# Street sweeper that drives itself

**Who needs it, and why**
- Towns, campuses and site operators who sweep footways, yards and lanes daily and can't find drivers.
- A middle-priced product. Cost matters, but so does a long life outdoors.
- 200 machines a year.

**Sweeping**
- Sweeps a path 1300 mm wide, up to kerbs and walls on both sides.
- Picks up dust, leaves, paper cups and 66 mm drinks cans.
- Raises no visible dust cloud. Anything used up against dust lasts a 4 h shift.
- Holds at least 100 L and 60 kg of litter.
- One person takes out the full litter container and puts back the empty one without lifting it, pushing with no more than 200 N.

**Driving**
- At least 4.5 km/h on the level.
- Climbs a 20% ramp fully laden.
- Turns round in a lane 3 m wide.
- Runs 4 h on a charge.
- A dead machine can be pushed away.

**Size and mass**
- Fits a van bay 2.1 m long, 1.45 m wide and 1.6 m high.
- Under 800 kg without litter and water.

**Power and charging**
- 48 V. The motors for travel, steering and sweeping are rated at no more than 3.2 kW together.
- Uses our existing docks: 48 V, 40 A, with contacts on a projecting nose 330 mm above the ground. Full again within 7 h.

**People**
- Works among the public. ISO 3691-4 is the guide for detecting people, including a person lying on the road.
- Emergency stop within easy reach. All drives lose power when it is pressed.

**Environment**
- Rain, splash, dust and kerb knocks, above freezing.
- Parts that wear in sweeping, and anything that clogs with dust, are changed on site with hand tools.

# The design

**What the ramp and the lane demand**

I start with the laden mass: about 690 kg of machine, 40 kg of water and 60 kg of litter, so 790 kg. A 20% ramp needs 790 × 9.81 × 0.196 = 1520 N, and rolling resistance at 2% adds 150 N. I need about 1670 N at the road.

The lane decides the wheels. A four-wheeled chassis with 35° of lock and this wheelbase of 1034 mm runs its outer front wheel on a radius of at least 1034 / sin 35° = 1800 mm, a circle of 3.6 m. That fails. One front wheel that steers 90° each way lets the machine turn about the middle of its rear axle. Its farthest point is then the bumper's corner, at 1342 mm, so it turns in 2.69 m.

Driving that front wheel would be simplest, but it carries only about a third of the weight, 2580 N. The ramp would need a friction of 1520 / 2580 = 0.59 before any weight shifts rearward, too much for a wet road. So I drive both rear wheels, each with its own motor, which also gives the speed difference that full lock needs.

Each 750 W motor gives 4.8 N m at 1500 rpm. Through a 16:1 gearbox, a 2:1 chain and some loss, that is 135 N m at the wheel. Two wheels of 150 mm radius give 2 × 135 / 0.15 = 1800 N. At 3000 rpm the wheels turn at 94 rpm, or 5.3 km/h. The chain pulls 135 / 0.0607 = 2220 N, an eighth of an 08B chain's breaking load. It also lets the motor sit above the sweeping tunnel, because the litter hopper fills the space at the axle line. Slots in the side plate tighten it.

**Getting litter from 1300 mm into one container**

Suction alone would need a fast air stream over all 1300 mm, which drains the battery. Brushes do the moving, and air only holds the dust. Two 490 mm side brushes, 810 mm apart, reach 650 mm from the centre line and sweep inward to a roller 670 mm long. The roller turns against the travel, carries litter up under a hood and throws it over its top into the hopper.

The hopper lies between the rear wheels. Behind the tyres it would sit about 340 mm farther back, with the filter and handles over it, and 1860 + 340 = 2200 mm misses the van bay.

The roller takes 14 N m at 500 rpm, which is 733 W, so an 800 W motor drives it through a 4:1 toothed belt. Each side brush has a 90 W gearmotor. With a 500 W fan, a 200 W steering servo and traction, the motors total 3180 W.

A kerb will push the side brushes. Their hard core ends 505 mm from the centre, inside the tyres at 510 mm, and a rubber rim reaches 530 mm. I design the arms for 500 N sideways. Three self-locking actuators lift the brushes and the roller; slotted eyes let each one ride up over a bump.

Air passes from tunnel to hopper, pleated filter and fan, then down through the deck, away from the electrics. Two 0.3 mm nozzles at 3 bar spray about 0.13 L/min together, so a 4 h shift uses 31 L of the 40 L tank.

**A hopper that one person can handle**

Lifting 97 kg is out, and a powered tipper adds cost and mass. The hopper rolls in on four small castors, then four acetal shoes climb 12° ramps. Over 160 mm this raises it 33 mm, off the road and onto its foam seals. The push is 37 × 9.81 × (0.21 + 0.2) = 150 N, with friction at 0.2. A toggle clamp holds it. A safety switch senses its front wall, because with the hopper out the roller is exposed.

**Steel below, formed plastic above**

At 200 a year I want no costly tools. The chassis is laser-cut plate and sawn tube, welded and powder coated. Two 7.9 mm side plates in S355 carry the rear stub axles, ramps, the pivot shaft of the roller's arms and traction motors.

The front fork is one-sided, so that the wheel comes off sideways. It is 12.7 mm S355, 124 mm wide. With the static load doubled for bumps, its free leg sees 5160 N × 122 mm / 3330 mm³ = 190 MPa. A side push of 1300 N at the road adds 1300 N × 278 mm / 3330 mm³ = 109 MPa, still under the yield of 355 MPa. The tyre stands centrally under the spindle, so the vertical load passes straight up the steering axis. Turning the wheel at standstill takes about 0.7 × 2580 N × 30 mm = 54 N m; the servo gives 105 N m through its gears.

The rear stub axles are 42CrMo4, 30 mm across. At the shoulder, 2580 N × 80 mm / 2650 mm³ = 78 MPa, or 156 MPa in a bump. The side push adds 1300 N × 150 mm / 2650 mm³ = 74 MPa; fatigue here and in the fork has still to be worked out.

The hood is 4 mm ABS, vacuum formed in panels and bonded on backing strips. Injection moulds for panels up to 1.75 m long would never pay back at this volume, and folded sheet can't take the crowned shape. Screw heads that bear on formed plastic have large washers, and wide holes at the hood's feet and door ribs let it grow.

**Energy and wiring**

Working draw at the shafts is 733 W for the roller, 500 W for the fan, 140 W for the side brushes and 230 W for travel. With losses and 200 W of electronics that is about 2.1 kW. A 48 V, 200 Ah pack holds 9.6 kWh. In lithium iron phosphate it weighs 92 kg; in lead-acid, at 35 Wh/kg, it would weigh 274 kg and take the machine to 870 kg. It sits between the axles, with the electronics on a shelf above it.

Cables to the motors under the deck drop through grommets and loop at the moving arms. The hoses from tank to pump and nozzles run low, below the electronics shelf. The lidar's cable runs inside the mast post.

A safety relay takes the stop buttons, scanners, bumper, contact strips and guard switches. It removes the drivers' torque and drops the main contactor, and the wheel brakes close. Two scanners, at the front and at the rear right corner, look out about 180 mm above the road, low enough for a person lying down. The rear one hangs beside the hopper's way out and looks under the hopper's handle, so it sees the whole width behind. A lever behind the right hood door releases both brakes for pushing.

**Building it and getting back in**

The chassis is welded and coated first. Sensors, drives, steering, roller and side arms follow, mostly from below; fan, tank and battery from above, and the shelf from the front; then hood, doors, mast and outer panels. The hopper and its clamp come last. The roller comes out to the right once the lift arm and tunnel door are off, and two pegs drive it, so belt and motor stay put. With the hopper rolled out and the box cover off, the filter draws out rearward.

**Check against the brief**

- Path: to be tested. The brushes span 1300 mm and reach the kerb, but they lean 5° forward, so at their widest point the tufts hang 22 mm above the road until the front ones are pressed down.
- Cans: to be tested. The roller runs 40 mm from the hood's front wall, so the bristles must yield 26 mm.
- Dust: to be tested. Water for 4 h: met, about 5 h by calculation.
- Litter: 60 kg is the design load. Gross volume is 126 L, but only 63 L lies below the mouth's sill; reaching 100 L depends on how litter heaps. To be tested; if it falls short, the sill must rise.
- Container handling: missed on the way out, to be tested on the way in. It takes about 150 N before the seals are squeezed; whether 50 N more does that, or the clamp must, is still to be calculated. A full hopper may slide down the ramps by itself. A second catch, freed at its handle, must hold it once the clamp is open. Where it hooks in, and how the handle frees it under load, has to be worked out; without friction the person then holds back 97 × 9.81 × 0.21 = 200 N, the brief's limit, and at first the push of the seals too. How much of this friction takes off is to be tested. The castors don't swivel, so it rolls straight and must be slewed round; if that takes over 200 N when full, two must swivel.
- Speed: met, 5.3 km/h against 4.5.
- Ramp: the force isn't shown yet. It is 8% over the need up to about 2.6 km/h, but on an estimated mass; if weighing uses that up, a 14-tooth motor sprocket adds 7% and leaves 4.9 km/h. A sharp foot is missed: the rear castors hang 34 mm above the road, 386 mm behind the axle, and touch at a change of slope over 9%. Ramp feet must be eased until the rear castors fold up for driving: a sharp 20% foot needs 386 × 0.2 = 77 mm under them. The hopper's floor, 62 mm up where it ends 313 mm behind the axle, then has no clearance to spare, so its heel must be raised too.
- Turning: met, 2.69 m of the lane's 3 m.
- Running time: about 4.1 h with a tenth of the charge kept back. Little margin, and less as the pack ages; to be tested, and the pack sized to suit.
- Pushing a dead machine: to be tested straight ahead, missed round a bend. The front wheel has no trail, and only the servo turns it, so a way to steer it without power must be added.
- Size: met, 1860 × 1300 × 1437 mm in 2100 × 1450 × 1600 mm.
- Mass: 690 kg by estimate; to be weighed.
- Voltage and motor power: met, 48 V and 3180 W, not counting the small 24 V motors of lifts, pump and filter shaker. These add 180 W, which would pass 3200 W; the buyer must say whether they count.
- Dock: charging time met, as 9.6 kWh at 1.9 kW takes 5 h. The contacts are at 330 mm, but 28 mm behind the bumper's face, so the fit on the dock's nose is to be tested.
- People: to be tested. The 40 mm bumper is thin: at 0.3 m/s, a reaction of 0.1 s uses 30 mm of it, and to stop in the other 10 mm takes 0.3² / (2 × 0.01) = 4.5 m/s², too much for two braked wheels on a wet road. So near people the controller slows the machine to 0.15 m/s, which uses 15 mm. The stop button on the nose stands 29 mm behind the bumper's face, so 14 mm are left for braking before it touches, at 0.15² / (2 × 0.014) = 0.8 m/s². Foam can't be squeezed flat, so this stop is to be tested, downhill too. The front scanner can't see the road behind, so a second one watches it; it adds cost. Even so, the machine reverses only at a creep.
- Emergency stop: met. It cuts all drives. One button at the roof's left rear would be out of easy reach from the front and right, so there are three in the same circuit. The second is on the roof's right side, where no wall can press it, about 1.15 m up and 650 - 300 = 350 mm in from the machine's edge. The third is on the nose between the lamps, 0.69 m up and about 30 mm behind the bumper's face.
- Weather, kerb knocks and long life: to be tested, and the side arms calculated for their 500 N first.
- Service: filter met; side brushes to be tried, from below with their arms raised, which leaves 22 + 28 × 228 / 93 = 91 mm under their middles. The roller is to be tested, because its arm and tunnel door must be worked out past the chain. So is the rear flap, whose screws lie behind the roller. The battery is hard to reach: mast, hood and shelf must come off first, which the buyer has yet to accept.
- Cost: not costed.

The model that follows doesn't yet have the hopper's second catch, the folding castors, the raised heel or a way to steer without power. All four hold up its release, the castors and heel unless the buyer, who is still to be asked, has only ramps with eased feet.

design.py (build123d, millimetres) builds the pieces and their assembly, and ends with product, the parts list, where each made piece names the folder of its shop programs. Its other words: bodies: what moves as one, the first standing still; joins: how the copies of a body hold; joints: a tree, each at 0 in the pose drawn; loops: pins that close a linkage; couples: gears, screws, belts and cables; rolls: how it runs on the floor; springs: their two ends; cables: drawn only; order: each copy with the way it comes from, and how far; show: about six seconds of the product at work; along: threaded on before the wire is fixed; carries: the load of its use; yearly: how many are made in a year; spec: the ratings, loads, sizes and flows of such a product; drives: what moves each axis; tools: tool points with their payload. Part 1 of 6:

FILE: design.py
"""Driverless outdoor sweeper, 1300 path. x to the right, y forward, z up, origin on the floor under the rear axle."""
import cmath
import math
from functools import cache
from itertools import pairwise

from build123d import *


# ---- Stock
T2, T3, T5, T6, T8, T10, T13, T16 = 1.9, 3.04, 4.76, 6.35, 7.94, 9.53, 12.7, 15.88
CLEAR = {3: 3.4, 4: 4.5, 5: 5.5, 6: 6.6, 8: 9, 10: 11}
PITCH = {3: 0.5, 4: 0.7, 5: 0.8, 6: 1, 8: 1.25, 10: 1.5}
KEYS = {15: (5, 2.3), 16: (5, 2.3), 20: (6, 2.8), 24: (8, 3.3), 32: (10, 3.3)}  # DIN 6885, keys h9 in keyways JS9: width, depth in the hub
TIGHT, WASHER = 0.02, 1.6  # a bearing's seat is so much under size
BEARING_6204, BEARING_6206, BEARING_6208 = (20, 28.6, 47, 14, 8), (30, 40.4, 62, 16, 9.5), (40, 54, 80, 18, 12)  # bore, inner ring, outside, width, ball
BEARING_3204 = (20, 28.6, 47, 20.6, 7)  # two rows
DOWEL_D, DOWEL_LONG = 10, 20  # ISO 2338
RACE_PLAY = 0.02
EDGE_BREAK = 0.3  # cut edges of sheet and tube that a hand meets are brushed off by so much
RIVET, RIVET_LONG = {4: 6.1, 5: 7.1, 6: 9.1}, {4: 9, 5: 10, 6: 12}  # rivet nuts: hole, and length as set
SIDES = (1, -1)  # right, left
CUT = Mode.SUBTRACT

# ---- Chassis
HALF, REAR, FRONT = 495, -430, 1225
DECK, DECK_T = 430, T8
DECK_TOP = DECK + DECK_T
RAIL_W, RAIL_H, RAIL_WALL = 25, 50, 3
RAIL_Z = DECK - RAIL_H
RAIL_MID = RAIL_Z + RAIL_H / 2
RAIL_FROM, RAIL_TO = -450, 1112
RIM = DECK_TOP + RAIL_H
RIM_TOP = RIM + T5
RIM_X, RIM_INNER = 485, 342
BEAM_HALF, BLOCK_X = 400, 360
CROSS_BEAMS = (927, 1141)
WALL_OUT = 352
WALL_X = WALL_OUT - T8
PANEL_X, PANEL_FOOT = 490, 70
KNEE, HEEL = (-424, 314), (-262, 75)
SLOPE = math.degrees(math.atan2(HEEL[1] - KNEE[1], HEEL[0] - KNEE[0]))
GUSSETS = (-190, 170)
ARCH_R = 168
GUIDES = [(s * 461, y) for y in (-504, 1170) for s in SIDES]
EAR_R, GUIDE_D, UPPER_GUIDE_D, SLEEVE_D = 46, 104, 84, 16
COVER_SCREWS = ((-216, 308), (-216, 124))
TAB_HOLE = 12
FASCIA_SCREWS, REAR_FASCIA_X = (-373, 960), 242
STRIP_Y, STRIP_LONG, STRIP_SHORT, STRIP_H = 257, 910, 356, 12
STRIP_Z = DECK_TOP + RAIL_H / 2
STRIP_PROUD = 16  # the side strips stand beyond deck and rails, and inside the corner rollers that follow a wall
BUMPER = (940, 40)  # width and depth
SONAR_Y, SONAR_D, SONAR_X, SONAR_SCREWS = 273, 20, 220, (-34, 34)
RAIL_HOLES, RAIL_HOLE_D = (-175, 175), 11
SCANNER_AT, SCANNER_SIZE, SCANNER_SCREWS = (-175, 1184), (80, 72), [(-48, 0), (48, 0)]  # beside the front wheel's swing
SCANNER_Z, SCANNER_LAP = 245, 20  # it hangs low enough to see a person who lies on the road (ISO 3691-4)
REAR_SCANNER_AT, SCANNER_NECK, SCANNER_DROP = (420, -516), (390, 428), (381, -462)  # beside the hopper's way out; the cable comes down behind the deck's edge
APRON = ((PANEL_X, 803), (PANEL_X, 1030), (300, FRONT - 1))
APRON_FOOT, APRON_MID = 285, 330
HOUSING_X, HOUSING_FROM, HOUSING_TO, HOUSING_TOP = 486, -103, 610, 576
SIDE_LAMP, SIDE_LAMP_SIZE = (247, 530), (396, 22)
DOOR_HINGE, DOOR_HINGE_Z, DOOR_KNOB = (PANEL_X + 5, 200), (310, 162), (772, 335)
DOOR_STOP_Y, LATCH_D, HINGE_SCREWS = 700, 19, ((-11.5, -20), (-11.5, 20))
BRUSH_DOOR = ((204, 378, 3), (800, 378, 3), (800, 318, 10), (570, 58, 20), (204, 64, 3))
EMBOSS, EMBOSS_RUNS, EMBOSS_DEPTH = ((325, 92), (474, 84), (700, 325), (405, 322)), (20, 30, 20, 60), 16
DROP_Y, DROP_D, LEAD_D = 850, 56, 9  # cable holes
DROPS = [(s * x, y) for s in SIDES for x, y in ((230, DROP_Y), (388, 878))]

# ---- Wheels and traction
WHEELBASE, TYRE_D, TYRE_W, RIM_D = 1034, 300, 85, 172
AXLE_Z = TYRE_D / 2
WHEEL_MID, HUB_IN, HUB_FACE, HUB_OUT, HUB_D, HUB_PILOT, RIM_T = 115.5, 35.5, 110, 128, 108, 72, 5
SPROCKET_FACE = HUB_IN + 6.5
BOLT_CIRCLE, AXLE_CIRCLE, AXLE_FILLET = 90, 78, 1
# The motor slides in slots to tighten its 110 links; two of its screws lie between the chain's runs and two outside them
TRACTION, TRACTION_CIRCLE, TRACTION_D, BRAKE_AT, CHAIN_TAKE_UP = (512, 364), 100, 124, (60, -256), (-2, 8)
CHAIN_TILT = math.degrees(math.atan2(TRACTION[1] - AXLE_Z, TRACTION[0]))
CHAIN_PITCH, CHAIN_ROLLER, CHAIN_W, WHEEL_TEETH, MOTOR_TEETH = 12.7, 8.51, 17, 30, 15  # ISO 606 08B-1
ROLLER_SEAT, TOOTH_TIP = 4.33, 3
CHAIN_X = WALL_OUT + SPROCKET_FACE - T6 / 2
GUARD_DEPTH, BELT_DEPTH, GUARD_DRAFT = 52, 42, 3  # covers of chains, board and belt
CHAIN_COVER_R, CHAIN_COVER_LONG, CHAIN_COVER_SCREWS, HUB_HOLE = 70, 143, [(s * 28, 105) for s in SIDES], HUB_D + 6

# ---- Steering
FORK_Z, FORK_HALF, FORK_BEND = 318, 62, 40
FORK_TOP = FORK_Z + T13
SPINDLE_CIRCLE, HOUSING_CIRCLE = 88, 126
BEARING_LOW, BEARING_HIGH = 385, 483
MODULE, GEAR_TEETH, PINION_TEETH, BACKLASH = 2.5, 80, 20, 0.4
GEAR_FROM, GEAR_TO, PEG_R = 489, 511, 82
STOP_ANGLE, STOP_D, STOP_H = 108, 30, 22  # a screw's head on the gear meets the stops 2 degrees past full lock
PINION_Y = WHEELBASE - MODULE * (GEAR_TEETH + PINION_TEETH) / 2
HAT_Z, HAT_HALF, HAT_FROM, HAT_TO = 535, 115, 860, 1080
HAT_TOP = HAT_Z + T5
HAT_SCREWS = [(s * 145, y) for s in SIDES for y in (885, 1060)]
HAT_DOWELS = [(s * 145, 975) for s in SIDES]  # they set the gears' centres, and the encoder over its magnet
SERVO_CIRCLE, SERVO_SHAFT, PINION_FACE = 70, 52, 24
GEAR_SEAT = (32, BEARING_HIGH + 13, (25, 10), 11)  # DIN 6885 A: shaft, middle, length and width, floor

# ---- Roller
PIVOT, ARM_TILT, ARM_REACH, MOTOR_REACH, HORN, LIFT_ANGLE = (585, 215), 18, 242, 100, 130, 14
ARM_X, ARM_W, SHAFT_D, SHAFT_CIRCLE = 357, 72, 40, 22
SHAFT_SCREWS, SHAFT_DOWELS, DOWEL_DEPTH = [(0, s * SHAFT_CIRCLE / 2) for s in SIDES], [(s * SHAFT_CIRCLE / 2, 0) for s in SIDES], 11
DOWEL_SLIP, DOWEL_SLOT = DOWEL_D + 0.02, 11  # an arm slips onto one dowel with a reamed hole, and is clocked on the other by a slot
ARM_OUT = ARM_X + T10
ROLLER_D, ROLLER_HALF, CORE_D, SPIGOT_D, CORE_CIRCLE = 280, 335, 100, 70, 85
SEAT_CIRCLE, MOTOR_CIRCLE = 72, 100
BELT_PLATE_X, BELT_COVER_R, BELT_COVER_SCREWS = ARM_OUT + BELT_DEPTH, (68, 24), [(-130, 0), (-50, 0)]  # the left chain runs between arm and plate
BELT_X, BELT_W, BELT_PITCH, PULLEY_TEETH, BELT_TAKE_UP = BELT_PLATE_X + 12, 15, 5, (80, 20), (-3, 3)  # HTD 5M, 940 long; the motor slides in slots
PULLEY_SEAT = (20, BELT_X + 7, (25, 6), 6.5)
MOUTH_Y, MOUTH = 196, (305, 240, 340)  # the roller throws over a sill nearly as high as itself
HOOD_Y, HOOD_Z, HOOD_CORNER, HOOD_LIP = 535, 345, 110, 105  # a can passes under the lip
SKIRT_SCREWS, FLAP_SCREWS, SKIRT_Z, FLAP_Z, SKIRT_T = (-125, -45, 45, 125), (-300, -100, 100, 300), 70, 82, 3
FRONT_FLAP_Z, FLAP_HALF, FINGERS, SLIT = HOOD_LIP + 12, 340, 10, (3, 85)
TUNNEL_SCREWS = ((-148, 245), (20, 320), (160, 270), (158, 110))  # clear of the chain's runs
STOP_AT, STOP_DROP, SPRING_AT, SPRING_FOOT, SPRING_X, SPRING_D, SPRING_WIRE = -50, 70, -150, (548, 88), 380, 14, 2

# ---- Side brushes and lifts
SIDE_X, SIDE_PIVOT, SIDE_TILT = 440, (747, 191), 5
BRUSH_INSET, BRUSH_REACH, BRUSH_D, BRUSH_DISC, BRUSH_H, BRUSH_TOP, BRUSH_CIRCLE = 35, 228, 490, 250, 95, -55, 76
BRUSH_CORE = 200  # the hard disc stays inside the tyres, and a rubber rim meets the kerb
BAR_W, BAR_H, BAR_FROM, BAR_TO, LIFT_REACH = 38, 30, -20, 178, 93
SEAT_SCREWS, HEAD_CIRCLE, NOZZLE_INSET, NOZZLE_REACH, ORIFICE = (138, 163), 104, 80, 318, 0.3
HANGER_X, HANGER_HALF, HANGER_GAP, WEB_FOOT, CHEEK_TOP, ARM_PIN = 420, 27, 41, 224, 300, 50  # a welded fork
ACTUATOR, RAISE, OVERRUN, FLOAT, EYE_W, SHOULDER = 184, 28, 12, 22, 24, 25  # at work a rod runs right out, and its brush floats in the eye's slot

# ---- Hopper
HOPPER_X, HOPPER_REAR, HOPPER_FRONT, HOPPER_FLOOR, HOPPER_TOP, HOPPER_KNEE = 325, -424, 189, 62, 405, 173
HOPPER_HEEL, HOPPER_CHIN, TRAY_BEND = HOPPER_REAR + HOPPER_KNEE - HOPPER_FLOOR, 69, 6
DUCT, DUCT_SEAL = (190, -375, -110), 25
SWITCH_Z, SWITCH_D, SWITCH_LONG, SWITCH_FLANGE, SWITCH_SCREWS = 380, 30, 50, 12, [(-25, 0), (25, 0)]  # the hopper's safety switch, over the mouth's seal
# The hopper rolls in on four castors; four shoes then climb ramps, which lift it off the road and onto its seals
RAMP_ANGLE, RAMP_RUN, RAMP_SIZE, SOLES = 12, 160, (-180, 45, 20), ((-245, 365), (130, 290))
SHOE_SIZE, SHOE_T, SHOE_SCREWS = (70, 26), 12, [(-18, 14), (18, 14)]
FRONT_CASTOR = (160, 60)
CASTOR, CASTOR_X, CASTOR_D = (-386, 60), 309, 52
BAIL_X, BAIL_Y, BAIL_FOOT, BAIL_TOP, BAIL_R, BAIL_D, BAIL_WALL = 239, -476, 205, 828, 66, 22, 2
BRACKET_Z, BRACKET_H = 258, 84
# Toggle clamp: its link hangs on the base and draws the lever, which is hinged on the arm; shut, the draw pin lies 4 degrees past centre, against the arm's tail
ARM_PIN_AT, LINK_PIN_AT, LEVER_PIN_AT, DRAW_PIN_AT, GRIP_END = (-456, 419), (-440, 419), (-448, 365), (-452, 315), (-472, 208)
CATCH_Z, CATCH_SCREW_X, CATCH_PIN, CATCH_CHEEK, LINK_X, PAD_Y, CATCH_SWING = 420, 30, 6, (5.2, 8.2), 18, -431, 110

# ---- Filter, fan, water and battery
BOX_X, BOX_FRONT, BOX_TOP, BACK_X, BACK_TOP = 215, -85, 770, 250, 895
FILTER_X, FILTER_FROM, FILTER_TO, FILTER_END = 170, 583, 687, -100
GASKET, GASKET_GAP = 10, 7  # foam, free and squeezed
FILTER_Z = (FILTER_FROM + FILTER_TO) / 2
MOUNT_D, MOUNT_T = 12, 3  # the cassette hangs in rubber, so that the shaker moves it
FILTER_REAR = REAR - MOUNT_T
END_SCREWS = [(s * 186, FILTER_Z + v) for s in SIDES for v in (-50, 50)]
CASSETTE_SCREWS = [(s * 140, FILTER_Z + v) for s in SIDES for v in (-42, 42)]
SHAKER_SCREWS = [(s * 35, FILTER_Z + v) for s in SIDES for v in (-45, 45)]
SHAKER_RISE = 45
FAN, FAN_CIRCLE, FAN_OUTLET = (-70, -240), 250, (150, 75, 44)
EXHAUST, EXHAUST_D, HOSE_WALL, HOSE_R, HOSE_GRIP, STUB_H = (290, FAN[1] + FAN_OUTLET[1]), 76, 2.5, 80, 25, 35  # the fan blows out under the deck
TANK_Y, TANK_SIZE, TANK_WALL, STRAP_X, WAIST = 40, (610, 180, 430), 5, 105, 9
TANK_INLET, TANK_OUTLET = (190, 0), (-200, 36)
TANK_VENT, VENT_LOOP = (-190, 0), 965  # a second elbow lets the air out as the tank fills; its hose arches over the water's level
STRAP_SCREWS = [(s * STRAP_X, TANK_Y + v) for s in SIDES for v in (-100, 100)]
BATTERY_Y, BATTERY_SIZE, BATTERY_EYES = 400, (600, 400, 280), [(u * 270, v * 170) for u in SIDES for v in SIDES]
BATTERY_SOCKET, SOCKET_SIZE = (490, 648), (84, 36, 16)  # sunk in its right side
RELEASE_AT, RELEASE_PIVOT, RELEASE_SCREWS = (285, 668), 30, [(0, -32), (0, 32)]
BATTERY_SCREWS = [(s * 220, BATTERY_Y + v) for s in SIDES for v in (-213, 213)]

# ---- Upper frame and electrics
TUBE, FRAME_X, FRAME_Z, POSTS, FRAME_REAR = 30, 325, 830, (-330, 170, 810), -420
FRAME_TOP = FRAME_Z + TUBE
SHELF_Z, SHELF_FROM, SHELF_TO, SHELF_X, SHELF_SIDE, SHELF_TAB = 745, 145, 830, 306, 45, 30
SHELF_SCREWS = [(s * (FRAME_X - TUBE / 2 - SHELF_TAB), y) for s in SIDES for y in POSTS[1:]]
SHELF_TOP = SHELF_Z + T3
UNIT_FOOT = 3
UNITS = {  # size, what it stands on, places
    "Motor driver": ((95, 120, 45), SHELF_TOP, [(120 * k, 700) for k in range(-2, 3)]),
    "Bus block": ((240, 50, 40), SHELF_TOP, [(-10, 545)]),
    "Contactor": ((60, 50, 70), SHELF_TOP, [(170, 510)]),
    "Safety relay": ((90, 50, 55), SHELF_TOP, [(-230, 545)]),
    "Converter 24 V": ((140, 70, 40), SHELF_TOP, [(-215, 435)]),
    "Converter 12 V": ((110, 70, 35), SHELF_TOP, [(-60, 435)]),
    "Main fuse": ((90, 36, 35), SHELF_TOP, [(90, 410)]),
    "Isolator": ((68, 60, 65), SHELF_TOP, [(255, 420)]),
    "Charge relay": ((50, 50, 40), SHELF_TOP, [(255, 515)]),
    "Charging socket": ((60, 30, 40), SHELF_TOP, [(255, 590)]),
    "Precharge relay": ((50, 30, 40), SHELF_TOP, [(170, 590)]),
    "Computer": ((210, 160, 70), SHELF_TOP, [(-185, 280)]),
    "Router": ((80, 120, 32), SHELF_TOP, [(-15, 265)]),
    "Inertial unit": ((50, 50, 26), DECK_TOP, [(0, 700)]),
    "Water pump": ((170, 80, 75), DECK_TOP, [(-190, 720)]),
    "Water valve": ((60, 40, 70), DECK_TOP, [(130, 720)]),
}
BOARD, BOARD_SIZE, BOARD_R, BOARD_T, STANDOFF = (175, 262), (170, 120), 3, 2.4, 12
BOARD_HOLES = [(u * 80, v * 55) for u in SIDES for v in SIDES]
BOARD_Z = SHELF_Z + STANDOFF
GUARD_PLAN, GUARD_SCREWS, ENTRY_SIZE, ENTRY_HOLE = (108, 66), [(-98, 0), (98, 0)], (126, 12), 7
GUARD_GAP = 1  # the guard seats on its two sleeves, and its rim stays clear of the shelf
SOCKET_PITCH, SOCKET_ROW = 18, 50
SOCKETS = {name: (SOCKET_PITCH * (k - 3), y) for y, row in (  # keyed sockets along the board's long edges
    (-SOCKET_ROW, ("supply", "shaker", "left rear lamp", "right rear lamp", "left side lamp", "right side lamp", "bus")),
    (SOCKET_ROW, ("left brush lift", "roller lift", "right brush lift", "pump", "valve", "left head lamp", "right head lamp"))) for k, name in enumerate(row)}

# ---- Hood
SKIN, BOND, SEAM, SEAM_BLEND, SEAM_X, FLANK_X = 4, 0.12, 1.5, 3, 355, 496
BACKING_X, BACKING_FOOT, BACKING_LAP, BACKING_HALF = (335, 372), 545, 20, 304  # the skins are bonded on strips behind their seams, which are then filled with sealant
HOOD_FOOT, REAR_SEAM, NOSE_SEAM = 522, -395, 1150
# Control points (y, z) round the hood: on the centre plane, at the side seam, and at the flank.
STATIONS = [
    ((-541, 520), (-538, 520), (-440, 660)), ((-547, 560), (-543, 560), (-442, 675)), ((-549, 680), (-543, 680), (-443, 730)),
    ((-528, 860), (-520, 860), (-432, 830)), ((-498, 985), (-490, 980), (-420, 890)), ((-466, 1086), (-460, 1068), (-408, 915)),
    ((-372, 1120), (-370, 1092), (-370, 920)), ((-200, 1148), (-200, 1120), (-200, 930)), ((80, 1178), (80, 1152), (80, 936)),
    ((335, 1160), (330, 1130), (330, 936)), ((568, 1100), (560, 1070), (520, 920)), ((860, 1012), (850, 985), (800, 862)),
    ((1100, 918), (1090, 895), (1020, 800)), ((1222, 848), (1205, 835), (1105, 760)), ((1238, 762), (1218, 760), (1115, 730)),
    ((1238, 620), (1218, 620), (1115, 675)), ((1220, 520), (1205, 520), (1105, 640)),
    *(((y, 510), (y, 510), (b, 640)) for y, b in ((1120, 1060), (950, 950), (700, 700), (300, 300), (-100, -100), (-330, -310), (-430, -370))),
    ((-500, 512), (-500, 512), (-415, 652))]
FACET_X, FACET_Y, FACET_Z, FACET_PLAN_R, FACET_R, CREASE_R = 494, 200, 770, 14000, 1800, 12
DOOR = ((-110, 582, 20), (1175, 582, 60), (1175, 790, 60), (1000, 880, 600), (560, 1036, 1500), (190, 1112, 900), (-110, 1085, 30))
DOOR_LAND = 397  # the top edge is flat on its inside
DOOR_GAP, DOOR_PIVOT, DOOR_SWING, DOOR_LOCK = 3.5, (466, -155), 70, (350, 1040)
JAMB_OUT, JAMB_IN, JAMB_REAR, SEAL_W, SEAL_SQUEEZE = 20, 12, -150, 6, 0.8
LOCK_GRIP, KNOB_GRIP, CAM_REACH = 14.2, 20.3, 70
NECK_ANGLE, NECK_R, NECK_W, NECK_TUBE, HINGE_PIN, NECK_STOP = 175, (72, 98), 24, (20, 81), 100, (12, 44)  # from the door's pivot
BUSH_FLANGE = 0.9
WEB_Y, WEB_HALF, WEB_SCREWS = (75, 155), 70, [(y, s * 58) for y in (90, 140) for s in SIDES]
BEAM_X, BEAM_TOE, BEAM_FROM, BEAM_TO, RIBS, RIB_REACH, RIB_HALF, RIB_LUG = -19.5, 0.86, 76, 960, (195, 935), 45.1, 90, 40
FLOAT_HOLE = 9  # round an M6, it lets plastic grow on steel, and takes up a weldment's errors
POCKET = ((140, 685, 45), (598, 680, 45), (640, 828, 45), (450, 864, 400), (180, 876, 45))
POCKET_TOP, POCKET_FLOOR, POCKET_DRAFT = 500, 460, 30
BAR_AT, BAR_TILT, BAR_TOE, BAR_SIZE, BAR_SCREWS = (491.6, 342, 768), -3.7, 0.75, (656, 44), (-225, 305)
BAR_EDGE = 10
BAR_PAD, BAR_PAD_D, BAR_THREAD, BAR_GRIP = 0.65, 16, 9, 5.1
REAR_LAMP, REAR_LAMP_TILT, REAR_LAMP_SIZE = (425, -496, 790), 6, (176, 16)
VENTS = [((y + shift, z), angle) for y in range(-362, -150, 40) for shift, z, angle in ((-14, 573, 30), (12, 595, 30))]
VENT_SIZE = (36, 7)
RECESS = ((-273, 440, 30), (273, 440, 30), (273, 924, 80), (-273, 924, 80))
RECESS_TOP, RECESS_DRAFT = -560, 7
RECESS_Y = REAR - SKIN
WINDOW = (203, 555, 715)
PANEL_SCREWS = [(s * 116, 876) for s in SIDES]
LID_SCREWS = [(s * 236, z) for s in SIDES for z in (570, 740)]
LID_BASE, LID_FACE, LID_Y, LID_FLANGE, LID_R = (222, 532, 768), (203, 542, 706), -548, (246, 524, 786), 16
HANDLE_X, HANDLE_TILT, HANDLE_D, HANDLE_R = (0, 318), 10, 20, 32
HANDLE_ROOT, HANDLE_SPAN, HANDLE_LEGS = (-375, 1058), 138, (162, 205)
CONSOLE_AT, CONSOLE_TILT, CONSOLE_SIZE, CONSOLE_WALL = (145, -493, 1024), 24, (226, 128), 3
SCREEN, SCREEN_SIZE, KEY_AT, BUTTONS = (-8, 28), (190, 56), (-76, -30), [(8 + 27 * k, -30) for k in range(4)]
CONSOLE_WINDOW = (48, 248, 976, 1062)
STOP_BUTTONS, STOP_GAPS = ((-300, -345), (300, 250)), (0.3, 0.15, 0)  # the nuts' gaps allow for the roof's crown; the nose's face is flat
FILLER, FILLER_Z, FILLER_D = (195, -120), 1112, 40
FACE, FACE_Y, HEAD_LAMP_X, FACE_STOP_X, FACE_Z = (292, 612, 772), 1205, 205, 98, 692
FEET_Y, FOOT_X, FOOT_W, BLOCK_Y, BLOCK_T, BLOCK_W = (-270, 780), SEAM_X, 45, 100, 20, 14
REAR_CAMERA_Z, POD_RISE = 884, 52
CAMERA_LEAD, CAMERA_LEAD_D = (0, (REAR_CAMERA_Z - HANDLE_ROOT[1]) / math.cos(math.radians(HANDLE_TILT))), 14
SHAKER_LEAD, LEAD_Y = (100, 735), -400

# ---- Mast
POST, POST_TOP, POST_INLET, MAST_SCREWS, MAST_LEADS = 45, 1290, (40, 20), (1272, 1120), (730, 846)
MAST_Y = POSTS[-1]
COWL_X, COWL_REAR, COWL_FRONT, COWL_STEP, COWL_TOP, RISER, ROOF_GAP = 60, 524, 862, 1240, 1322, 614, 1.5
LIDAR_Y, LIDAR_D, LIDAR_H, LIDAR_CIRCLE = 820, 98, 115, 64
WING_X, WING_REAR, WING_FRONT, WING_FOOT, WING_TOP, WING_R = 97, 354, 638, 1229, 1270, 6
CREST_X, CREST_SCREWS, CREST_HOLE, ANTENNA_Y = 19, [(0, 538), (0, 556)], (3.4, 15), 591
POD_Z, POD_X, POD_LONG, CAMERA = 1274, 38, 150, 28


# ======== Places
def ring(d, count, start=0):
    return [(d / 2 * math.cos(math.radians(start + 360 * k / count)), d / 2 * math.sin(math.radians(start + 360 * k / count))) for k in range(count)]


def facing(point, way, across=None):
    return Location(Plane(origin=point, z_dir=way, x_dir=across))


def outward(side, x, y, z):
    """A place on that side, with its z pointing away from the centre plane and its x down."""
    return facing((side * x, y, z), (side, 0, 0), (0, 0, -1))


def flat(side, x, thickness):
    """Where a plate that is drawn from x = 0 lies on that side, with its inner face at x."""
    return Pos(x if side > 0 else -x - thickness, 0, 0)


def spot(place, x=0, y=0, z=0):
    return tuple((place * Pos(x, y, z)).position)


def way(place, x=0, y=0, z=1):
    return tuple(Vector(spot(place, x, y, z)) - place.position)


def actuator_place(top, bottom):
    return facing(top, Vector(top) - Vector(bottom), (1, 0, 0))


FLIP = Rot(180, 0, 0)
TURNED = {1: Location(), -1: Rot(0, 0, 180)}
STEER = Pos(0, WHEELBASE, 0)
WHEELS = [outward(1, WALL_OUT, 0, AXLE_Z), outward(-1, WALL_OUT, 0, AXLE_Z), outward(1, -WHEEL_MID, WHEELBASE, AXLE_Z)]
DRIVES = [outward(s, WALL_X, *TRACTION) * Rot(0, 0, s * CHAIN_TILT) for s in SIDES]
SPROCKETS = [place * Pos(0, 0, CHAIN_X - WALL_X) for place in DRIVES]
CHAIN_COVERS = [place * Rot(0, 0, s * CHAIN_TILT) * TURNED[s] for s, place in zip(SIDES, WHEELS)]
SERVO = Pos(0, PINION_Y, HAT_TOP) * FLIP
PINION_CLOCK = Rot(0, 0, 180 / PINION_TEETH - 90)
PINION = Pos(0, PINION_Y, HAT_TOP - SERVO_SHAFT) * PINION_CLOCK
SWING = Pos(0, *PIVOT) * Rot(ARM_TILT, 0, 0)
ROLLER, BELT_MOTOR = spot(SWING, 0, -ARM_REACH)[1:], spot(SWING, 0, MOTOR_REACH)[1:]
ROLLER_ENDS = [SWING * outward(s, 0, -ARM_REACH, 0) for s in SIDES]
ROLLER_MOTOR = SWING * outward(-1, 0, MOTOR_REACH, 0) * Rot(0, 0, ARM_TILT)  # upright, so that a driver passes the hanger to its screws
BELT_PLATE = SWING * facing((-BELT_PLATE_X, 0, 0), (-1, 0, 0), (0, 1, 0))
HORN_TIP = (HORN * math.sin(math.radians(ARM_TILT)), HORN * math.cos(math.radians(ARM_TILT)))
SIDE_ARMS = [Pos(s * SIDE_X, *SIDE_PIVOT) * Rot(-SIDE_TILT, 0, 0) for s in SIDES]
SPINDLES = [arm * Pos(-s * BRUSH_INSET, BRUSH_REACH, 0) * Rot(0, 0, 90) for s, arm in zip(SIDES, SIDE_ARMS)]
NOZZLES = [arm * Pos(-s * NOZZLE_INSET, NOZZLE_REACH, -BAR_H / 2 - T6) for s, arm in zip(SIDES, SIDE_ARMS)]
SHORT_LUG = 25
ROLLER_EYE_X, SIDE_EYE_X = ARM_OUT + SHOULDER / 2, SIDE_X - BAR_W / 2 - SHOULDER / 2
ROLLER_ANCHOR = (PIVOT[0] + math.sqrt(ACTUATOR**2 - (DECK - SHORT_LUG - PIVOT[1] - HORN) ** 2), DECK - SHORT_LUG)
SIDE_EYE = spot(SIDE_ARMS[0], 0, LIFT_REACH)[1:]
SIDE_ANCHOR = (SIDE_EYE[0], SIDE_EYE[1] + ACTUATOR)
LIFTS = [actuator_place((ROLLER_EYE_X, *ROLLER_ANCHOR), (ROLLER_EYE_X, PIVOT[0], PIVOT[1] + HORN)) * Rot(0, 0, 180),
         *(actuator_place((s * SIDE_EYE_X, *SIDE_ANCHOR), (s * SIDE_EYE_X, *SIDE_EYE)) for s in SIDES)]
STOP = SWING * Pos(ARM_X + T10 / 2, STOP_AT, -STOP_DROP)
SPRING_ENDS = [Vector(SPRING_X, *SPRING_FOOT), Vector(spot(SWING, SPRING_X, SPRING_AT))]
SPRING_WAY = (SPRING_ENDS[1] - SPRING_ENDS[0]).normalized()
SPRING_TIPS = [SPRING_ENDS[0] - SPRING_WAY * 4.05, SPRING_ENDS[1] + SPRING_WAY * 4.05]  # the hooks pass behind two M6 posts
SPRING_LONG = (SPRING_TIPS[1] - SPRING_TIPS[0]).length
HEEL_PLANE = Pos(0, *KNEE) * Rot(SLOPE, 0, 0)  # y runs down the sloping face of the corner covers, z into the machine
HEEL_SCREW = 245
COVER_TABS = [place for s in SIDES for place in (facing((s * WALL_OUT, KNEE[0] + T2, 346), (0, 1, 0), (s, 0, 0)), HEEL_PLANE * Pos(s * WALL_OUT, HEEL_SCREW, T2) * TURNED[s])]
FOOT_TABS = [facing((s * FOOT_X, y, RIM_TOP), (-s, 0, 0), (0, 0, 1)) for s in SIDES for y in FEET_Y]
STOP_TABS = [facing((s * (PANEL_X - T2), DOOR_STOP_Y, RAIL_Z), (-s, 0, 0), (0, 0, -1)) for s in SIDES]
HINGES = [Pos(s * DOOR_HINGE[0], DOOR_HINGE[1], z) * Rot(0, 90 - 90 * s, 0) for s in SIDES for z in DOOR_HINGE_Z]
KNOBS = [outward(s, PANEL_X, *DOOR_KNOB) * Rot(0, 0, 180) for s in SIDES]
DOOR_PIVOTS = [Pos(s * DOOR_PIVOT[0], DOOR_PIVOT[1], FACET_Z) * Rot(0, 90 - 90 * s, 0) for s in SIDES]
DOOR_BEAM = Pos(BEAM_X, 0) * Rot(0, 0, BEAM_TOE)
WEB_X = FRAME_X + TUBE / 2 + T8 - DOOR_PIVOT[0]
EAR_Z = HINGE_PIN / 2 - T8
NECK_TUBES = [Pos(0, 0, BUSH_FLANGE + NECK_TUBE[1] / 2 - EAR_Z) * place for place in DOOR_PIVOTS]  # a door stands on its lower ear, with all its end play under the upper one
STOP_PIN = spot(Rot(0, 0, NECK_ANGLE - DOOR_SWING - math.degrees(math.asin((NECK_W + NECK_STOP[0]) / 2 / NECK_STOP[1]))), NECK_STOP[1])[:2]
SHELF_TABS = [Pos(s * (FRAME_X - TUBE / 2), y, SHELF_Z - T6) * TURNED[-s] for s in SIDES for y in POSTS[1:]]
DOOR_SWITCHES = [tab * Pos(TAB_HOLE, 0, T6) * TURNED[s] for s, tab in zip(SIDES, STOP_TABS)]
SCANNERS = [Pos(*SCANNER_AT, SCANNER_Z) * FLIP, Pos(*REAR_SCANNER_AT, SCANNER_Z) * FLIP * TURNED[-1]]
HOPPER_SWITCH = facing((0, MOUTH_Y + T3, SWITCH_Z), (0, -1, 0), (1, 0, 0))
RELEASE = Pos(*RELEASE_AT, DECK_TOP)
RAMPS = [Pos(0, *sole) * Rot(RAMP_ANGLE, 0, 0) for sole in SOLES]
SHOES = [ramp * facing((s * HOPPER_X, 0, 0), (s, 0, 0), (0, s, 0)) for s in SIDES for ramp in RAMPS]
BARS = [Pos(s * BAR_AT[0], *BAR_AT[1:]) * Rot(BAR_TILT, 0, 0) * Rot(0, 0, s * BAR_TOE) * facing((0, 0, 0), (s, 0, 0), (0, 1, 0)) for s in SIDES]
REAR_LAMPS = [Pos(s * REAR_LAMP[0], *REAR_LAMP[1:]) * Rot(-REAR_LAMP_TILT, 0, 0) * Rot(0, 90 - 90 * s, 0) for s in SIDES]
HANDLE_PLANE = Pos(0, *HANDLE_ROOT) * Rot(-HANDLE_TILT, 0, 0)
CONSOLE = Pos(*CONSOLE_AT) * Rot(90 - CONSOLE_TILT, 0, 0)
SHAKER = facing((0, FILTER_REAR - T8 - SHAKER_RISE, FILTER_Z), (1, 0, 0), (0, 1, 0))
TANK = Pos(0, TANK_Y, DECK_TOP)
SIDE_SONARS = [outward(s, HALF, SONAR_Y, RAIL_MID) for s in SIDES]
SONARS = [facing((s * SONAR_X, APRON[-1][1], APRON_MID), (0, 1, 0)) for s in SIDES]


def unit_places(name):
    return [Pos(x, y, UNITS[name][1]) for x, y in UNITS[name][2]]


def unit_holes(name):
    (width, length, _), _, _ = UNITS[name]
    return [(s * (width / 2 - 10), s * (length / 2 + 8)) for s in SIDES]


def unit_taps(level):
    return [(x + u, y + v) for name, (_, on, places) in UNITS.items() if on == level for x, y in places for u, v in unit_holes(name)]


# ======== Sketch and feature helpers
def contour(*points):
    """A polygon; a corner given as (u, v, r) is rounded."""
    face = Face(Wire.make_polygon([p[:2] for p in points]))
    for u, v, r in (p for p in points if len(p) == 3):
        face = face.fillet_2d(r, [face.vertices().sort_by_distance((u, v, 0))[0]])
    return face if face.normal_at().Z > 0 else -face


def pane(u0, u1, v0, v1, r=0):
    return contour(*((u, v, r) if r else (u, v) for u, v in ((u0, v0), (u1, v0), (u1, v1), (u0, v1))))


def symmetric(*points):
    return contour(*points, *((-p[0], *p[1:]) for p in reversed(points)))


def grown(face, by):
    return Face(face.outer_wire().offset_2d(by)) if by else face


def folded(points, t, r):
    """The section of a bent sheet: its thickness lies left of the line, r is the inside radius."""
    ways = [(Vector(b) - Vector(a)).normalized() for a, b in pairwise(points)]
    near, far = [], []
    for p, a, b in zip(points, ways[:1] + ways, ways + ways[-1:]):
        left, turn = Vector(p) + Vector(-a.Y - b.Y, a.X + b.X) * (t / (1 + a.dot(b))), a.cross(b).Z
        near.append((*p, r + t * (turn > 0)) if abs(turn) > 1e-6 else p)
        far.append((left.X, left.Y, r + t * (turn < 0)) if abs(turn) > 1e-6 else (left.X, left.Y))
    return contour(*near, *reversed(far))


def holes(points, d):
    with Locations(*points):
        Circle(d / 2, mode=CUT)


def block(x0, x1, y0, y1, z0, z1, mode=Mode.ADD):
    with Locations(((x0 + x1) / 2, (y0 + y1) / 2, (z0 + z1) / 2)):
        Box(abs(x1 - x0), abs(y1 - y0), abs(z1 - z0), mode=mode)


def rod(start, along, d, length, mode=Mode.ADD):
    with Locations(facing(start, along)):
        Cylinder(d / 2, length, align=(Align.CENTER, Align.CENTER, Align.MIN), mode=mode)


def disc(d, z0, z1, at=((0, 0),), mode=Mode.ADD):
    with Locations(*((x, y, (z0 + z1) / 2) for x, y in at)):
        Cylinder(d / 2, abs(z1 - z0), mode=mode)


def prism(face, plane, start, end, mode=Mode.ADD):
    extrude(plane.offset(start) * face, end - start, dir=plane.z_dir, mode=mode)


def turned(*profile, mode=Mode.ADD):
    """Revolves a profile of (diameter, z) about z; a third number chamfers that corner."""
    corners, points = [Vector(p[0] / 2, p[1]) for p in profile], []
    for k, (p, here) in enumerate(zip(profile, corners)):
        near = (corners[k - 1], corners[(k + 1) % len(corners)])
        points += [here + (other - here).normalized() * p[2] for other in near] if len(p) == 3 else [here]
    revolve(Plane.XZ * contour(*((p.X, p.Y) for p in points)), Axis.Z, mode=mode)


def tapped(d, z, depth, at=((0, 0),), place=Location()):
    """Blind tapped holes from the face at z; depth is negative downward. The tap drill runs three pitches on."""
    sign, core = math.copysign(1, depth), d - PITCH[d]
    floor = z + depth + sign * 3 * PITCH[d]
    for x, y in at:
        section = Plane.XZ * contour((0, z), (d / 2, z), (d / 2, z + depth), (core / 2, z + depth), (core / 2, floor), (0, floor + sign * 0.3 * core))
        add(place * Pos(x, y) * Solid.revolve(section, 360, Axis.Z), mode=CUT)


def keyway(d, z0, z1):
    width, depth = KEYS[d]
    block(0, d / 2 + depth, -width / 2, width / 2, z0, z1, CUT)


def keyed_shaft(d, z0, z1, key_from):
    width, depth = KEYS[d]
    disc(d - 0.02, z0, z1)
    block(0, d / 2 + depth - 0.2, 0.02 - width / 2, width / 2 - 0.02, key_from, z1 - 1)


def keyseat(shaft, at, size, floor):
    prism(slot((at, 0), size), Plane((0, 0, 0), (0, 0, 1), (1, 0, 0)), floor, shaft, CUT)


def flange(a, b, out, inward, t, r, reach, angle=90):
    """A bend and its leg on the edge a-b of a sheet's outer face. out: away from the sheet; reach: from the outer corner."""
    along = Vector(out).cross(Vector(inward)).normalized()
    a, b = sorted((Vector(a), Vector(b)), key=along.dot)
    back, turn = (r + t) * math.tan(math.radians(angle / 2)), math.radians(angle)
    prism(folded([(-5, 0), (back, 0), (back + reach * math.cos(turn), reach * math.sin(turn))], t, r), Plane(a, out, along), 0, (b - a).length)


def break_edges(sheet, size):
    """Chamfers a sheet's cut edges, but for round holes and bend reliefs. With size 0 it stays as the laser leaves it."""
    def square(edge):
        one, other = (face.normal_at(edge @ 0.5) for face in sheet.faces() if edge in face.edges())
        return abs(one.dot(other)) < 0.5

    if size:
        chamfer(sheet.edges().filter_by(lambda edge: edge.length > 10 and not edge.is_closed and square(edge)), size)


def round_two(a, ra, b, rb):
    """The outline round two circles, as a belt takes it."""
    a, b = complex(*a), complex(*b)
    line = (b - a) / abs(b - a)
    up, down = (line * complex((ra - rb) / abs(b - a), s * math.sqrt(1 - ((ra - rb) / abs(b - a)) ** 2)) for s in SIDES)
    p = [(z.real, z.imag) for z in (a + ra * up, a - ra * line, a + ra * down, b + rb * down, b + rb * line, b + rb * up)]
    return Face(Wire([Edge.make_three_point_arc(*p[:3]), Edge.make_line(*p[2:4]), Edge.make_three_point_arc(*p[3:]), Edge.make_line(p[5], p[0])]))


def toothed(count, flank_points):
    """A wheel's outline from three (radius, angle) points on one flank, root to tip."""
    edges, step = [], 2 * math.pi / count
    for k in range(count):
        def at(r, angle):
            return (r * math.cos(k * step + angle), r * math.sin(k * step + angle))

        rise, fall = [at(r, -a) for r, a in flank_points], [at(r, a) for r, a in reversed(flank_points)]
        (root, root_angle), tip = flank_points[0], flank_points[-1][0]
        edges += [Edge.make_three_point_arc(*rise), Edge.make_three_point_arc(rise[-1], at(tip, 0), fall[0]), Edge.make_three_point_arc(*fall),
                  Edge.make_three_point_arc(fall[-1], at(root, step / 2), at(root, step - root_angle))]
    return Face(Wire(edges))


def spur(teeth):
    """Involute teeth, 20 degrees."""
    pitch, pressure = MODULE * teeth / 2, math.radians(20)
    base = pitch * math.cos(pressure)

    def half(r):
        roll = math.acos(min(base / r, 1))
        return (math.pi * MODULE - BACKLASH) / 4 / pitch + math.tan(pressure) - pressure - math.tan(roll) + roll

    return toothed(teeth, [(r, half(r)) for r in (pitch - 1.25 * MODULE, pitch, pitch + MODULE)])


def chain_radius(teeth):
    return CHAIN_PITCH / 2 / math.sin(math.pi / teeth)


def sprocket(teeth):
    """ISO 606 gaps: a seat for the roller, and on each side a convex flank that runs on from it."""
    root, tip, flank_r = chain_radius(teeth) - CHAIN_ROLLER / 2, chain_radius(teeth) + TOOTH_TIP, 0.15 * CHAIN_ROLLER * (teeth + 2)
    out, step = -cmath.rect(1, -math.radians(65 - 45 / teeth)), cmath.rect(1, 2 * math.pi / teeth)
    foot = root + ROLLER_SEAT * (1 + out)
    centre = foot + flank_r * out
    top = cmath.rect(tip, cmath.phase(centre) - math.acos((tip**2 + abs(centre) ** 2 - flank_r**2) / (2 * tip * abs(centre))))
    half_way = centre + cmath.rect(flank_r, cmath.phase(foot + top - 2 * centre))
    arcs = [[p.conjugate() for p in (top, half_way, foot)], (foot.conjugate(), root, foot), (foot, half_way, top), (top, tip * step**0.5, top.conjugate() * step)]
    return Face(Wire([Edge.make_three_point_arc(*(((p * step**k).real, (p * step**k).imag) for p in arc)) for k in range(teeth) for arc in arcs]))


def pulley_radius(teeth):
    return teeth * BELT_PITCH / 2 / math.pi - 0.57


def tube(width, height, length, wall=RAIL_WALL):
    """Box section along z."""
    prism(pane(-width / 2, width / 2, -height / 2, height / 2, wall), Plane.XY, 0, length)
    block(wall - width / 2, width / 2 - wall, wall - height / 2, height / 2 - wall, 0, length, CUT)


def handed(part, side):
    return part if side > 0 else part.mirror(Plane.YZ)


# ======== Hood surfaces
def hood_points(x, wall, band):
    """Points and inward normals of the hood's outline across x, drawn in by wall: of the crowned middle, or of the band that turns from the seam to the flank."""
    if band:
        u = (x - SEAM_X) / (FLANK_X - SEAM_X)
        mix, rate, ends = 0.55 * u + 0.45 * u * u, (0.55 + 0.9 * u) / (FLANK_X - SEAM_X), [s[1:] for s in STATIONS]
    else:
        mix, rate, ends = (x / SEAM_X) ** 2, 2 * x / SEAM_X**2, [s[:2] for s in STATIONS]
    ends, points = [(complex(*a), complex(*b) - complex(*a)) for a, b in ends], []
    for k in range(-6, len(ends) - 6):
        near = [ends[(k + i) % len(ends)] for i in range(4)]
        for t in (0, 1 / 3, 2 / 3):
            s = 1 - t
            weights, slopes = (s**3 / 6, t**3 / 2 - t * t + 2 / 3, s**3 / 2 - s * s + 2 / 3, t**3 / 6), (-s * s / 2, 1.5 * t * t - 2 * t, 2 * s - 1.5 * s * s, t * t / 2)
            point, along = (sum((a + d * mix) * w for (a, d), w in zip(near, ws)) for ws in (weights, slopes))
            inward = -1j * along / abs(along)
            lean = (sum(d * w for (_, d), w in zip(near, weights)) / inward).real * rate
            points.append((point + inward * wall * math.hypot(1, lean), inward))
    return points


def hood_wire(x, points):
    return Wire([Edge.make_spline([(x, p.real, p.imag) for p in points], periodic=True, parameters=list(range(len(points) + 1)))])


def hood_outline(x, wall, band):
    return hood_wire(x, [point for point, _ in hood_points(x, wall, band)])


@cache
def middle(wall):
    return Solid.make_loft([hood_outline(x, wall, False) for x in (-380, -190, 0, 190, 380)])


@cache
def facet(wall):
    """The barrel that gives the flank its crown."""
    def section(y):
        crown = [(FACET_X - wall - (y - FACET_Y) ** 2 / 2 / FACET_PLAN_R - (z - FACET_Z) ** 2 / 2 / FACET_R, y, z) for z in (420, 820, 1220)]
        return Wire([Edge.make_spline(crown), *Wire.make_polygon([crown[-1], (250, y, 1220), (250, y, 420), crown[0]], False).edges()])

    return Solid.make_loft([section(y) for y in (-800, 300, 1400)])


@cache
def shoulder(wall):
    return Solid.make_loft([hood_outline(x, wall, True) for x in range(340, FLANK_X + 1, 39)])


@cache
def flank(wall):
    body = shoulder(wall).intersect(facet(wall)).solid()
    return body.fillet(CREASE_R + SKIN - wall, body.faces().sort_by(Axis.X)[-1].edges())


@cache
def door_flank(wall):
    """The flank from just behind its door forward."""
    body = shoulder(wall).intersect(facet(wall)).solid().split(Plane((FACET_X, JAMB_REAR, 0), z_dir=(-0.2, 1, 0))).solid()
    return body.fillet(CREASE_R + SKIN - wall, body.faces().sort_by(Axis.X)[-1].edges().filter_by(lambda edge: edge.center().Y > 0))


@cache
def door_lining(wall):
    """The layer of that flank from this depth to the jamb's inside."""
    outside, inside = (door_flank(depth).faces() for depth in (wall, 2 * SKIN + BOND))
    ends = zip(*(faces.filter_by(GeomType.PLANE).sort_by(Axis.X) for faces in (outside, inside)))
    return Solid(Shell([*(outside + inside).filter_by(GeomType.PLANE, reverse=True), *(outer.cut(inner).face() for outer, inner in ends)]))


def door_band(outer, inner):
    """The (y, z) band between two offsets of the door's outline."""
    return Face(grown(contour(*DOOR), outer).outer_wire(), [grown(contour(*DOOR), inner).outer_wire()])


@cache
def under_seam(wall):
    """The middle and the side, with their crease rounded."""
    def blended(crown, inward, band):
        share = min(1, max(0, 0.5 + ((band - crown) / inward).real / 2 / SEAM_BLEND))
        return crown + (band - crown) * share + inward * SEAM_BLEND * share * (1 - share)

    return Solid.make_loft([hood_wire(x, [blended(*crown, band) for crown, (band, _) in zip(hood_points(x, wall, False), hood_points(x, wall, True))]) for x in range(322, 384, 4)])


def hollow(body):
    """The skin of a body that is open toward the centre plane."""
    (cap, *outside), (mouth, *inside) = (body(wall).faces().sort_by(Axis.X) for wall in (0, SKIN))
    return Solid(Shell([*outside, *inside, Face(cap.outer_wire(), [mouth.outer_wire()])]))


def dished(body, face, plane, depth, draft, wall, rim_r=8, floor_r=5):
    """The body with a drafted, rounded well sunk from the face on plane; wall gives the tool side of the same well."""
    lean = math.tan(math.radians(draft))
    mouth, floor = grown(face, wall / math.cos(math.radians(draft))), grown(face, wall / math.cos(math.radians(draft)) - (depth + wall) * lean)
    well = Solid.make_loft([(plane * mouth).outer_wire(), (plane.offset(-depth - wall) * floor).outer_wire()], True)
    well = well.fillet(floor_r + wall, well.faces().sort_by(Axis(plane.origin, plane.z_dir))[0].edges())
    skin = body.faces().filter_by(GeomType.PLANE, reverse=True).sort_by(lambda f: f.distance_to((plane * face).center()))[0]
    sunk = body.cut(well).solid()
    return sunk.fillet(rim_r - wall, [e for e in sunk.edges() if skin.distance_to(e @ 0.5) < 0.01 and well.shell().distance_to(e @ 0.5) < 0.01])


@cache
def door_body(wall):
    return dished(flank(wall), contour(*POCKET), Plane.YZ.offset(POCKET_TOP), POCKET_TOP - POCKET_FLOOR, POCKET_DRAFT, wall)


@cache
def rear_body(wall):
    body = middle(wall).intersect(Solid.make_box(900, 400, 800, Plane((-450, -700, HOOD_FOOT - 1 - wall / 4)))).solid()
    return dished(body, contour(*RECESS), Plane.XZ.offset(-RECESS_TOP), RECESS_Y - RECESS_TOP, RECESS_DRAFT, wall)


@cache
def roof_body(wall):
    return dished(middle(wall), Pos(*FILLER) * Face(Wire.make_circle(100)), Plane.XY.offset(1170), 1170 - FILLER_Z, 38, wall)


@cache
def nose_body(wall):
    return dished(middle(wall), pane(-FACE[0], FACE[0], FACE[1], FACE[2], 45), Plane((0, 1245, 0), (-1, 0, 0), (0, 1, 0)), 1245 - FACE_Y, 20, wall)


def on_skin(body, start, along, across):
    """The place where a line meets the body's outside, with z along the normal."""
    point, normal = min(body.find_intersection_points(Axis(start, along)), key=lambda hit: (hit[0] - Vector(start)).length)
    return facing(point, normal, Vector(across) - normal * normal.dot(Vector(across)))


@cache
def stop_button_places():
    """Left and right on the roof, and on the nose's face."""
    return [*(on_skin(middle(0), (*at, 1300), (0, 0, -1), (1, 0, 0)) for at in STOP_BUTTONS), facing((FACE_STOP_X, FACE_Y, FACE_Z), (0, 1, 0), (-1, 0, 0))]


@cache
def lead_places():
    return [on_skin(middle(0), (0, y, 1300), (0, 0, -1), (1, 0, 0)) for y in MAST_LEADS]


@cache
def lock_place(side):
    place = on_skin(flank(0), (600, *DOOR_LOCK), (-1, 0, 0), (0, 0, 1))
    return facing(*((side * v[0], *v[1:]) for v in (spot(place), way(place), way(place, 1, 0, 0))))


def slot(centre, size, angle=0):
    """A slot with round ends: overall length and width."""
    with BuildSketch() as sketch:
        with Locations(centre):
            SlotOverall(*size, rotation=angle)
    return sketch.face()


def take_up(points, d, travel, angle=0):
    """Slots in which a motor slides to tighten its chain or belt."""
    back, on = travel
    add([Pos(*p) * Rot(0, 0, angle) * slot(((back + on) / 2, 0), (d + on - back, d)) for p in points], mode=CUT)


def side_openings():
    """(y, z) outlines that are routed out of a hood side."""
    return [*(slot(at, VENT_SIZE, angle) for at, angle in VENTS), slot(REAR_LAMP[1:], REAR_LAMP_SIZE, 90 - REAR_LAMP_TILT), grown(contour(*DOOR), DOOR_GAP)]


def rear_openings():
    """(x, z) outlines that are routed out of the rear panel."""
    return [pane(*CONSOLE_WINDOW, 8), pane(-WINDOW[0], *WINDOW, 8)]


def rear_holes():
    """Start, direction, diameter and depth of the holes in the rear panel."""
    flat_holes = [*((p, 7) for p in PANEL_SCREWS + LID_SCREWS), ((0, REAR_CAMERA_Z), 12), (SHAKER_LEAD, 18)]
    return [*(((x, RECESS_Y, z), (0, 1, 0), d, SKIN) for (x, z), d in flat_holes),
            *((spot(HANDLE_PLANE, x, -120, -drop), way(HANDLE_PLANE, 0, 1, 0), HANDLE_D + 3, 110) for x in HANDLE_X for drop in (0, HANDLE_SPAN))]


def roof_holes():
    """The same for the roof: two stop buttons (IEC 60947-5-1, 22 mm), filler, mast post and two cables."""
    return [*((spot(button, z=1), way(button, z=-1), 22.5, SKIN + 2) for button in stop_button_places()[:2]), ((*FILLER, FILLER_Z), (0, 0, -1), FILLER_D, SKIN),
            ((0, MAST_Y, over_roof(MAST_Y)[1] + 10), (0, 0, -1), POST + 3, 30), *((spot(place, z=1), way(place, z=-1), LEAD_D, SKIN + 2) for place in lead_places())]

# ======== Hood pieces
def make_hood_side(side=1):
    with BuildPart() as part:
        add(hollow(flank))
        block(300, SEAM_X + SEAM, -700, 1400, 400, 1300, CUT)
        extrude([Plane.YZ.offset(SEAM_X) * face for face in side_openings()], 200, dir=(1, 0, 0), mode=CUT)
    return handed(part.part, side)


def bar_holes():
    return [spot(BARS[0], u) for u in BAR_SCREWS]


def make_hood_door(side=1):
    lock = lock_place(1)
    with BuildPart() as part:
        add(hollow(door_body))
        prism(contour(*DOOR), Plane.YZ, DOOR_LAND, 520, Mode.INTERSECT)
        rod(spot(lock, z=5), way(lock, z=-1), LATCH_D + 0.5, 15, CUT)
        for point in bar_holes():
            rod(Vector(point) + (5, 0, 0), (-1, 0, 0), 7, 15, CUT)
    return handed(part.part, side)


def make_rear_panel():
    with BuildPart() as part:
        add(rear_body(0))
        add(rear_body(SKIN), mode=CUT)
        block(-SEAM_X, SEAM_X, -600, REAR_SEAM - SEAM, HOOD_FOOT, 1200, Mode.INTERSECT)
        extrude([Plane.XZ.offset(380) * face for face in rear_openings()], 200, dir=(0, -1, 0), mode=CUT)
        for hole in rear_holes():
            rod(*hole, CUT)
    return part.part


def make_roof():
    with BuildPart() as part:
        add(roof_body(0))
        add(roof_body(SKIN), mode=CUT)
        block(-SEAM_X, SEAM_X, REAR_SEAM, NOSE_SEAM, 800, 1300, Mode.INTERSECT)
        for hole in roof_holes():
            rod(*hole, CUT)
    return part.part


def make_nose():
    with BuildPart() as part:
        add(nose_body(0))
        add(nose_body(SKIN), mode=CUT)
        block(-SEAM_X, SEAM_X, NOSE_SEAM + SEAM, 1300, HOOD_FOOT, 1000, Mode.INTERSECT)
        for x in (-HEAD_LAMP_X, 0, HEAD_LAMP_X):
            rod((x, FACE_Y + 1, FACE_Z), (0, -1, 0), 14, SKIN + 2, CUT)
        rod((FACE_STOP_X, FACE_Y + 1, FACE_Z), (0, -1, 0), 22.5, SKIN + 2, CUT)
    return part.part


def make_seam_strip(side=1):
    with BuildPart() as part:
        add(under_seam(SKIN + BOND))
        add(under_seam(2 * SKIN + BOND), mode=CUT)
        block(*BACKING_X, -600, 1300, BACKING_FOOT, 1300, Mode.INTERSECT)
    return handed(part.part, side)


def make_cross_strip(seam):
    with BuildPart() as part:
        add(middle(SKIN + BOND))
        add(middle(2 * SKIN + BOND), mode=CUT)
        block(-BACKING_HALF, BACKING_HALF, seam - BACKING_LAP, seam + BACKING_LAP, 800, 1300, Mode.INTERSECT)
    return part.part


def make_door_jamb(side=1):  # bonded behind the opening, it is the land that the door shuts on
    with BuildPart() as part:
        add(door_lining(SKIN + BOND), clean=False)
        prism(door_band(JAMB_OUT, -JAMB_IN), Plane.YZ, BACKING_X[1] + 1, 520, Mode.INTERSECT)
    return handed(part.part, side)


def make_door_seal(side=1):  # on the jamb's edge; its bulb and its clip are drawn as one band
    with BuildPart() as part:
        add(door_lining(SKIN - SEAL_SQUEEZE), clean=False)
        prism(door_band(-JAMB_IN, -JAMB_IN - SEAL_W), Plane.YZ, SEAM_X, 520, Mode.INTERSECT)
    return handed(part.part, side)
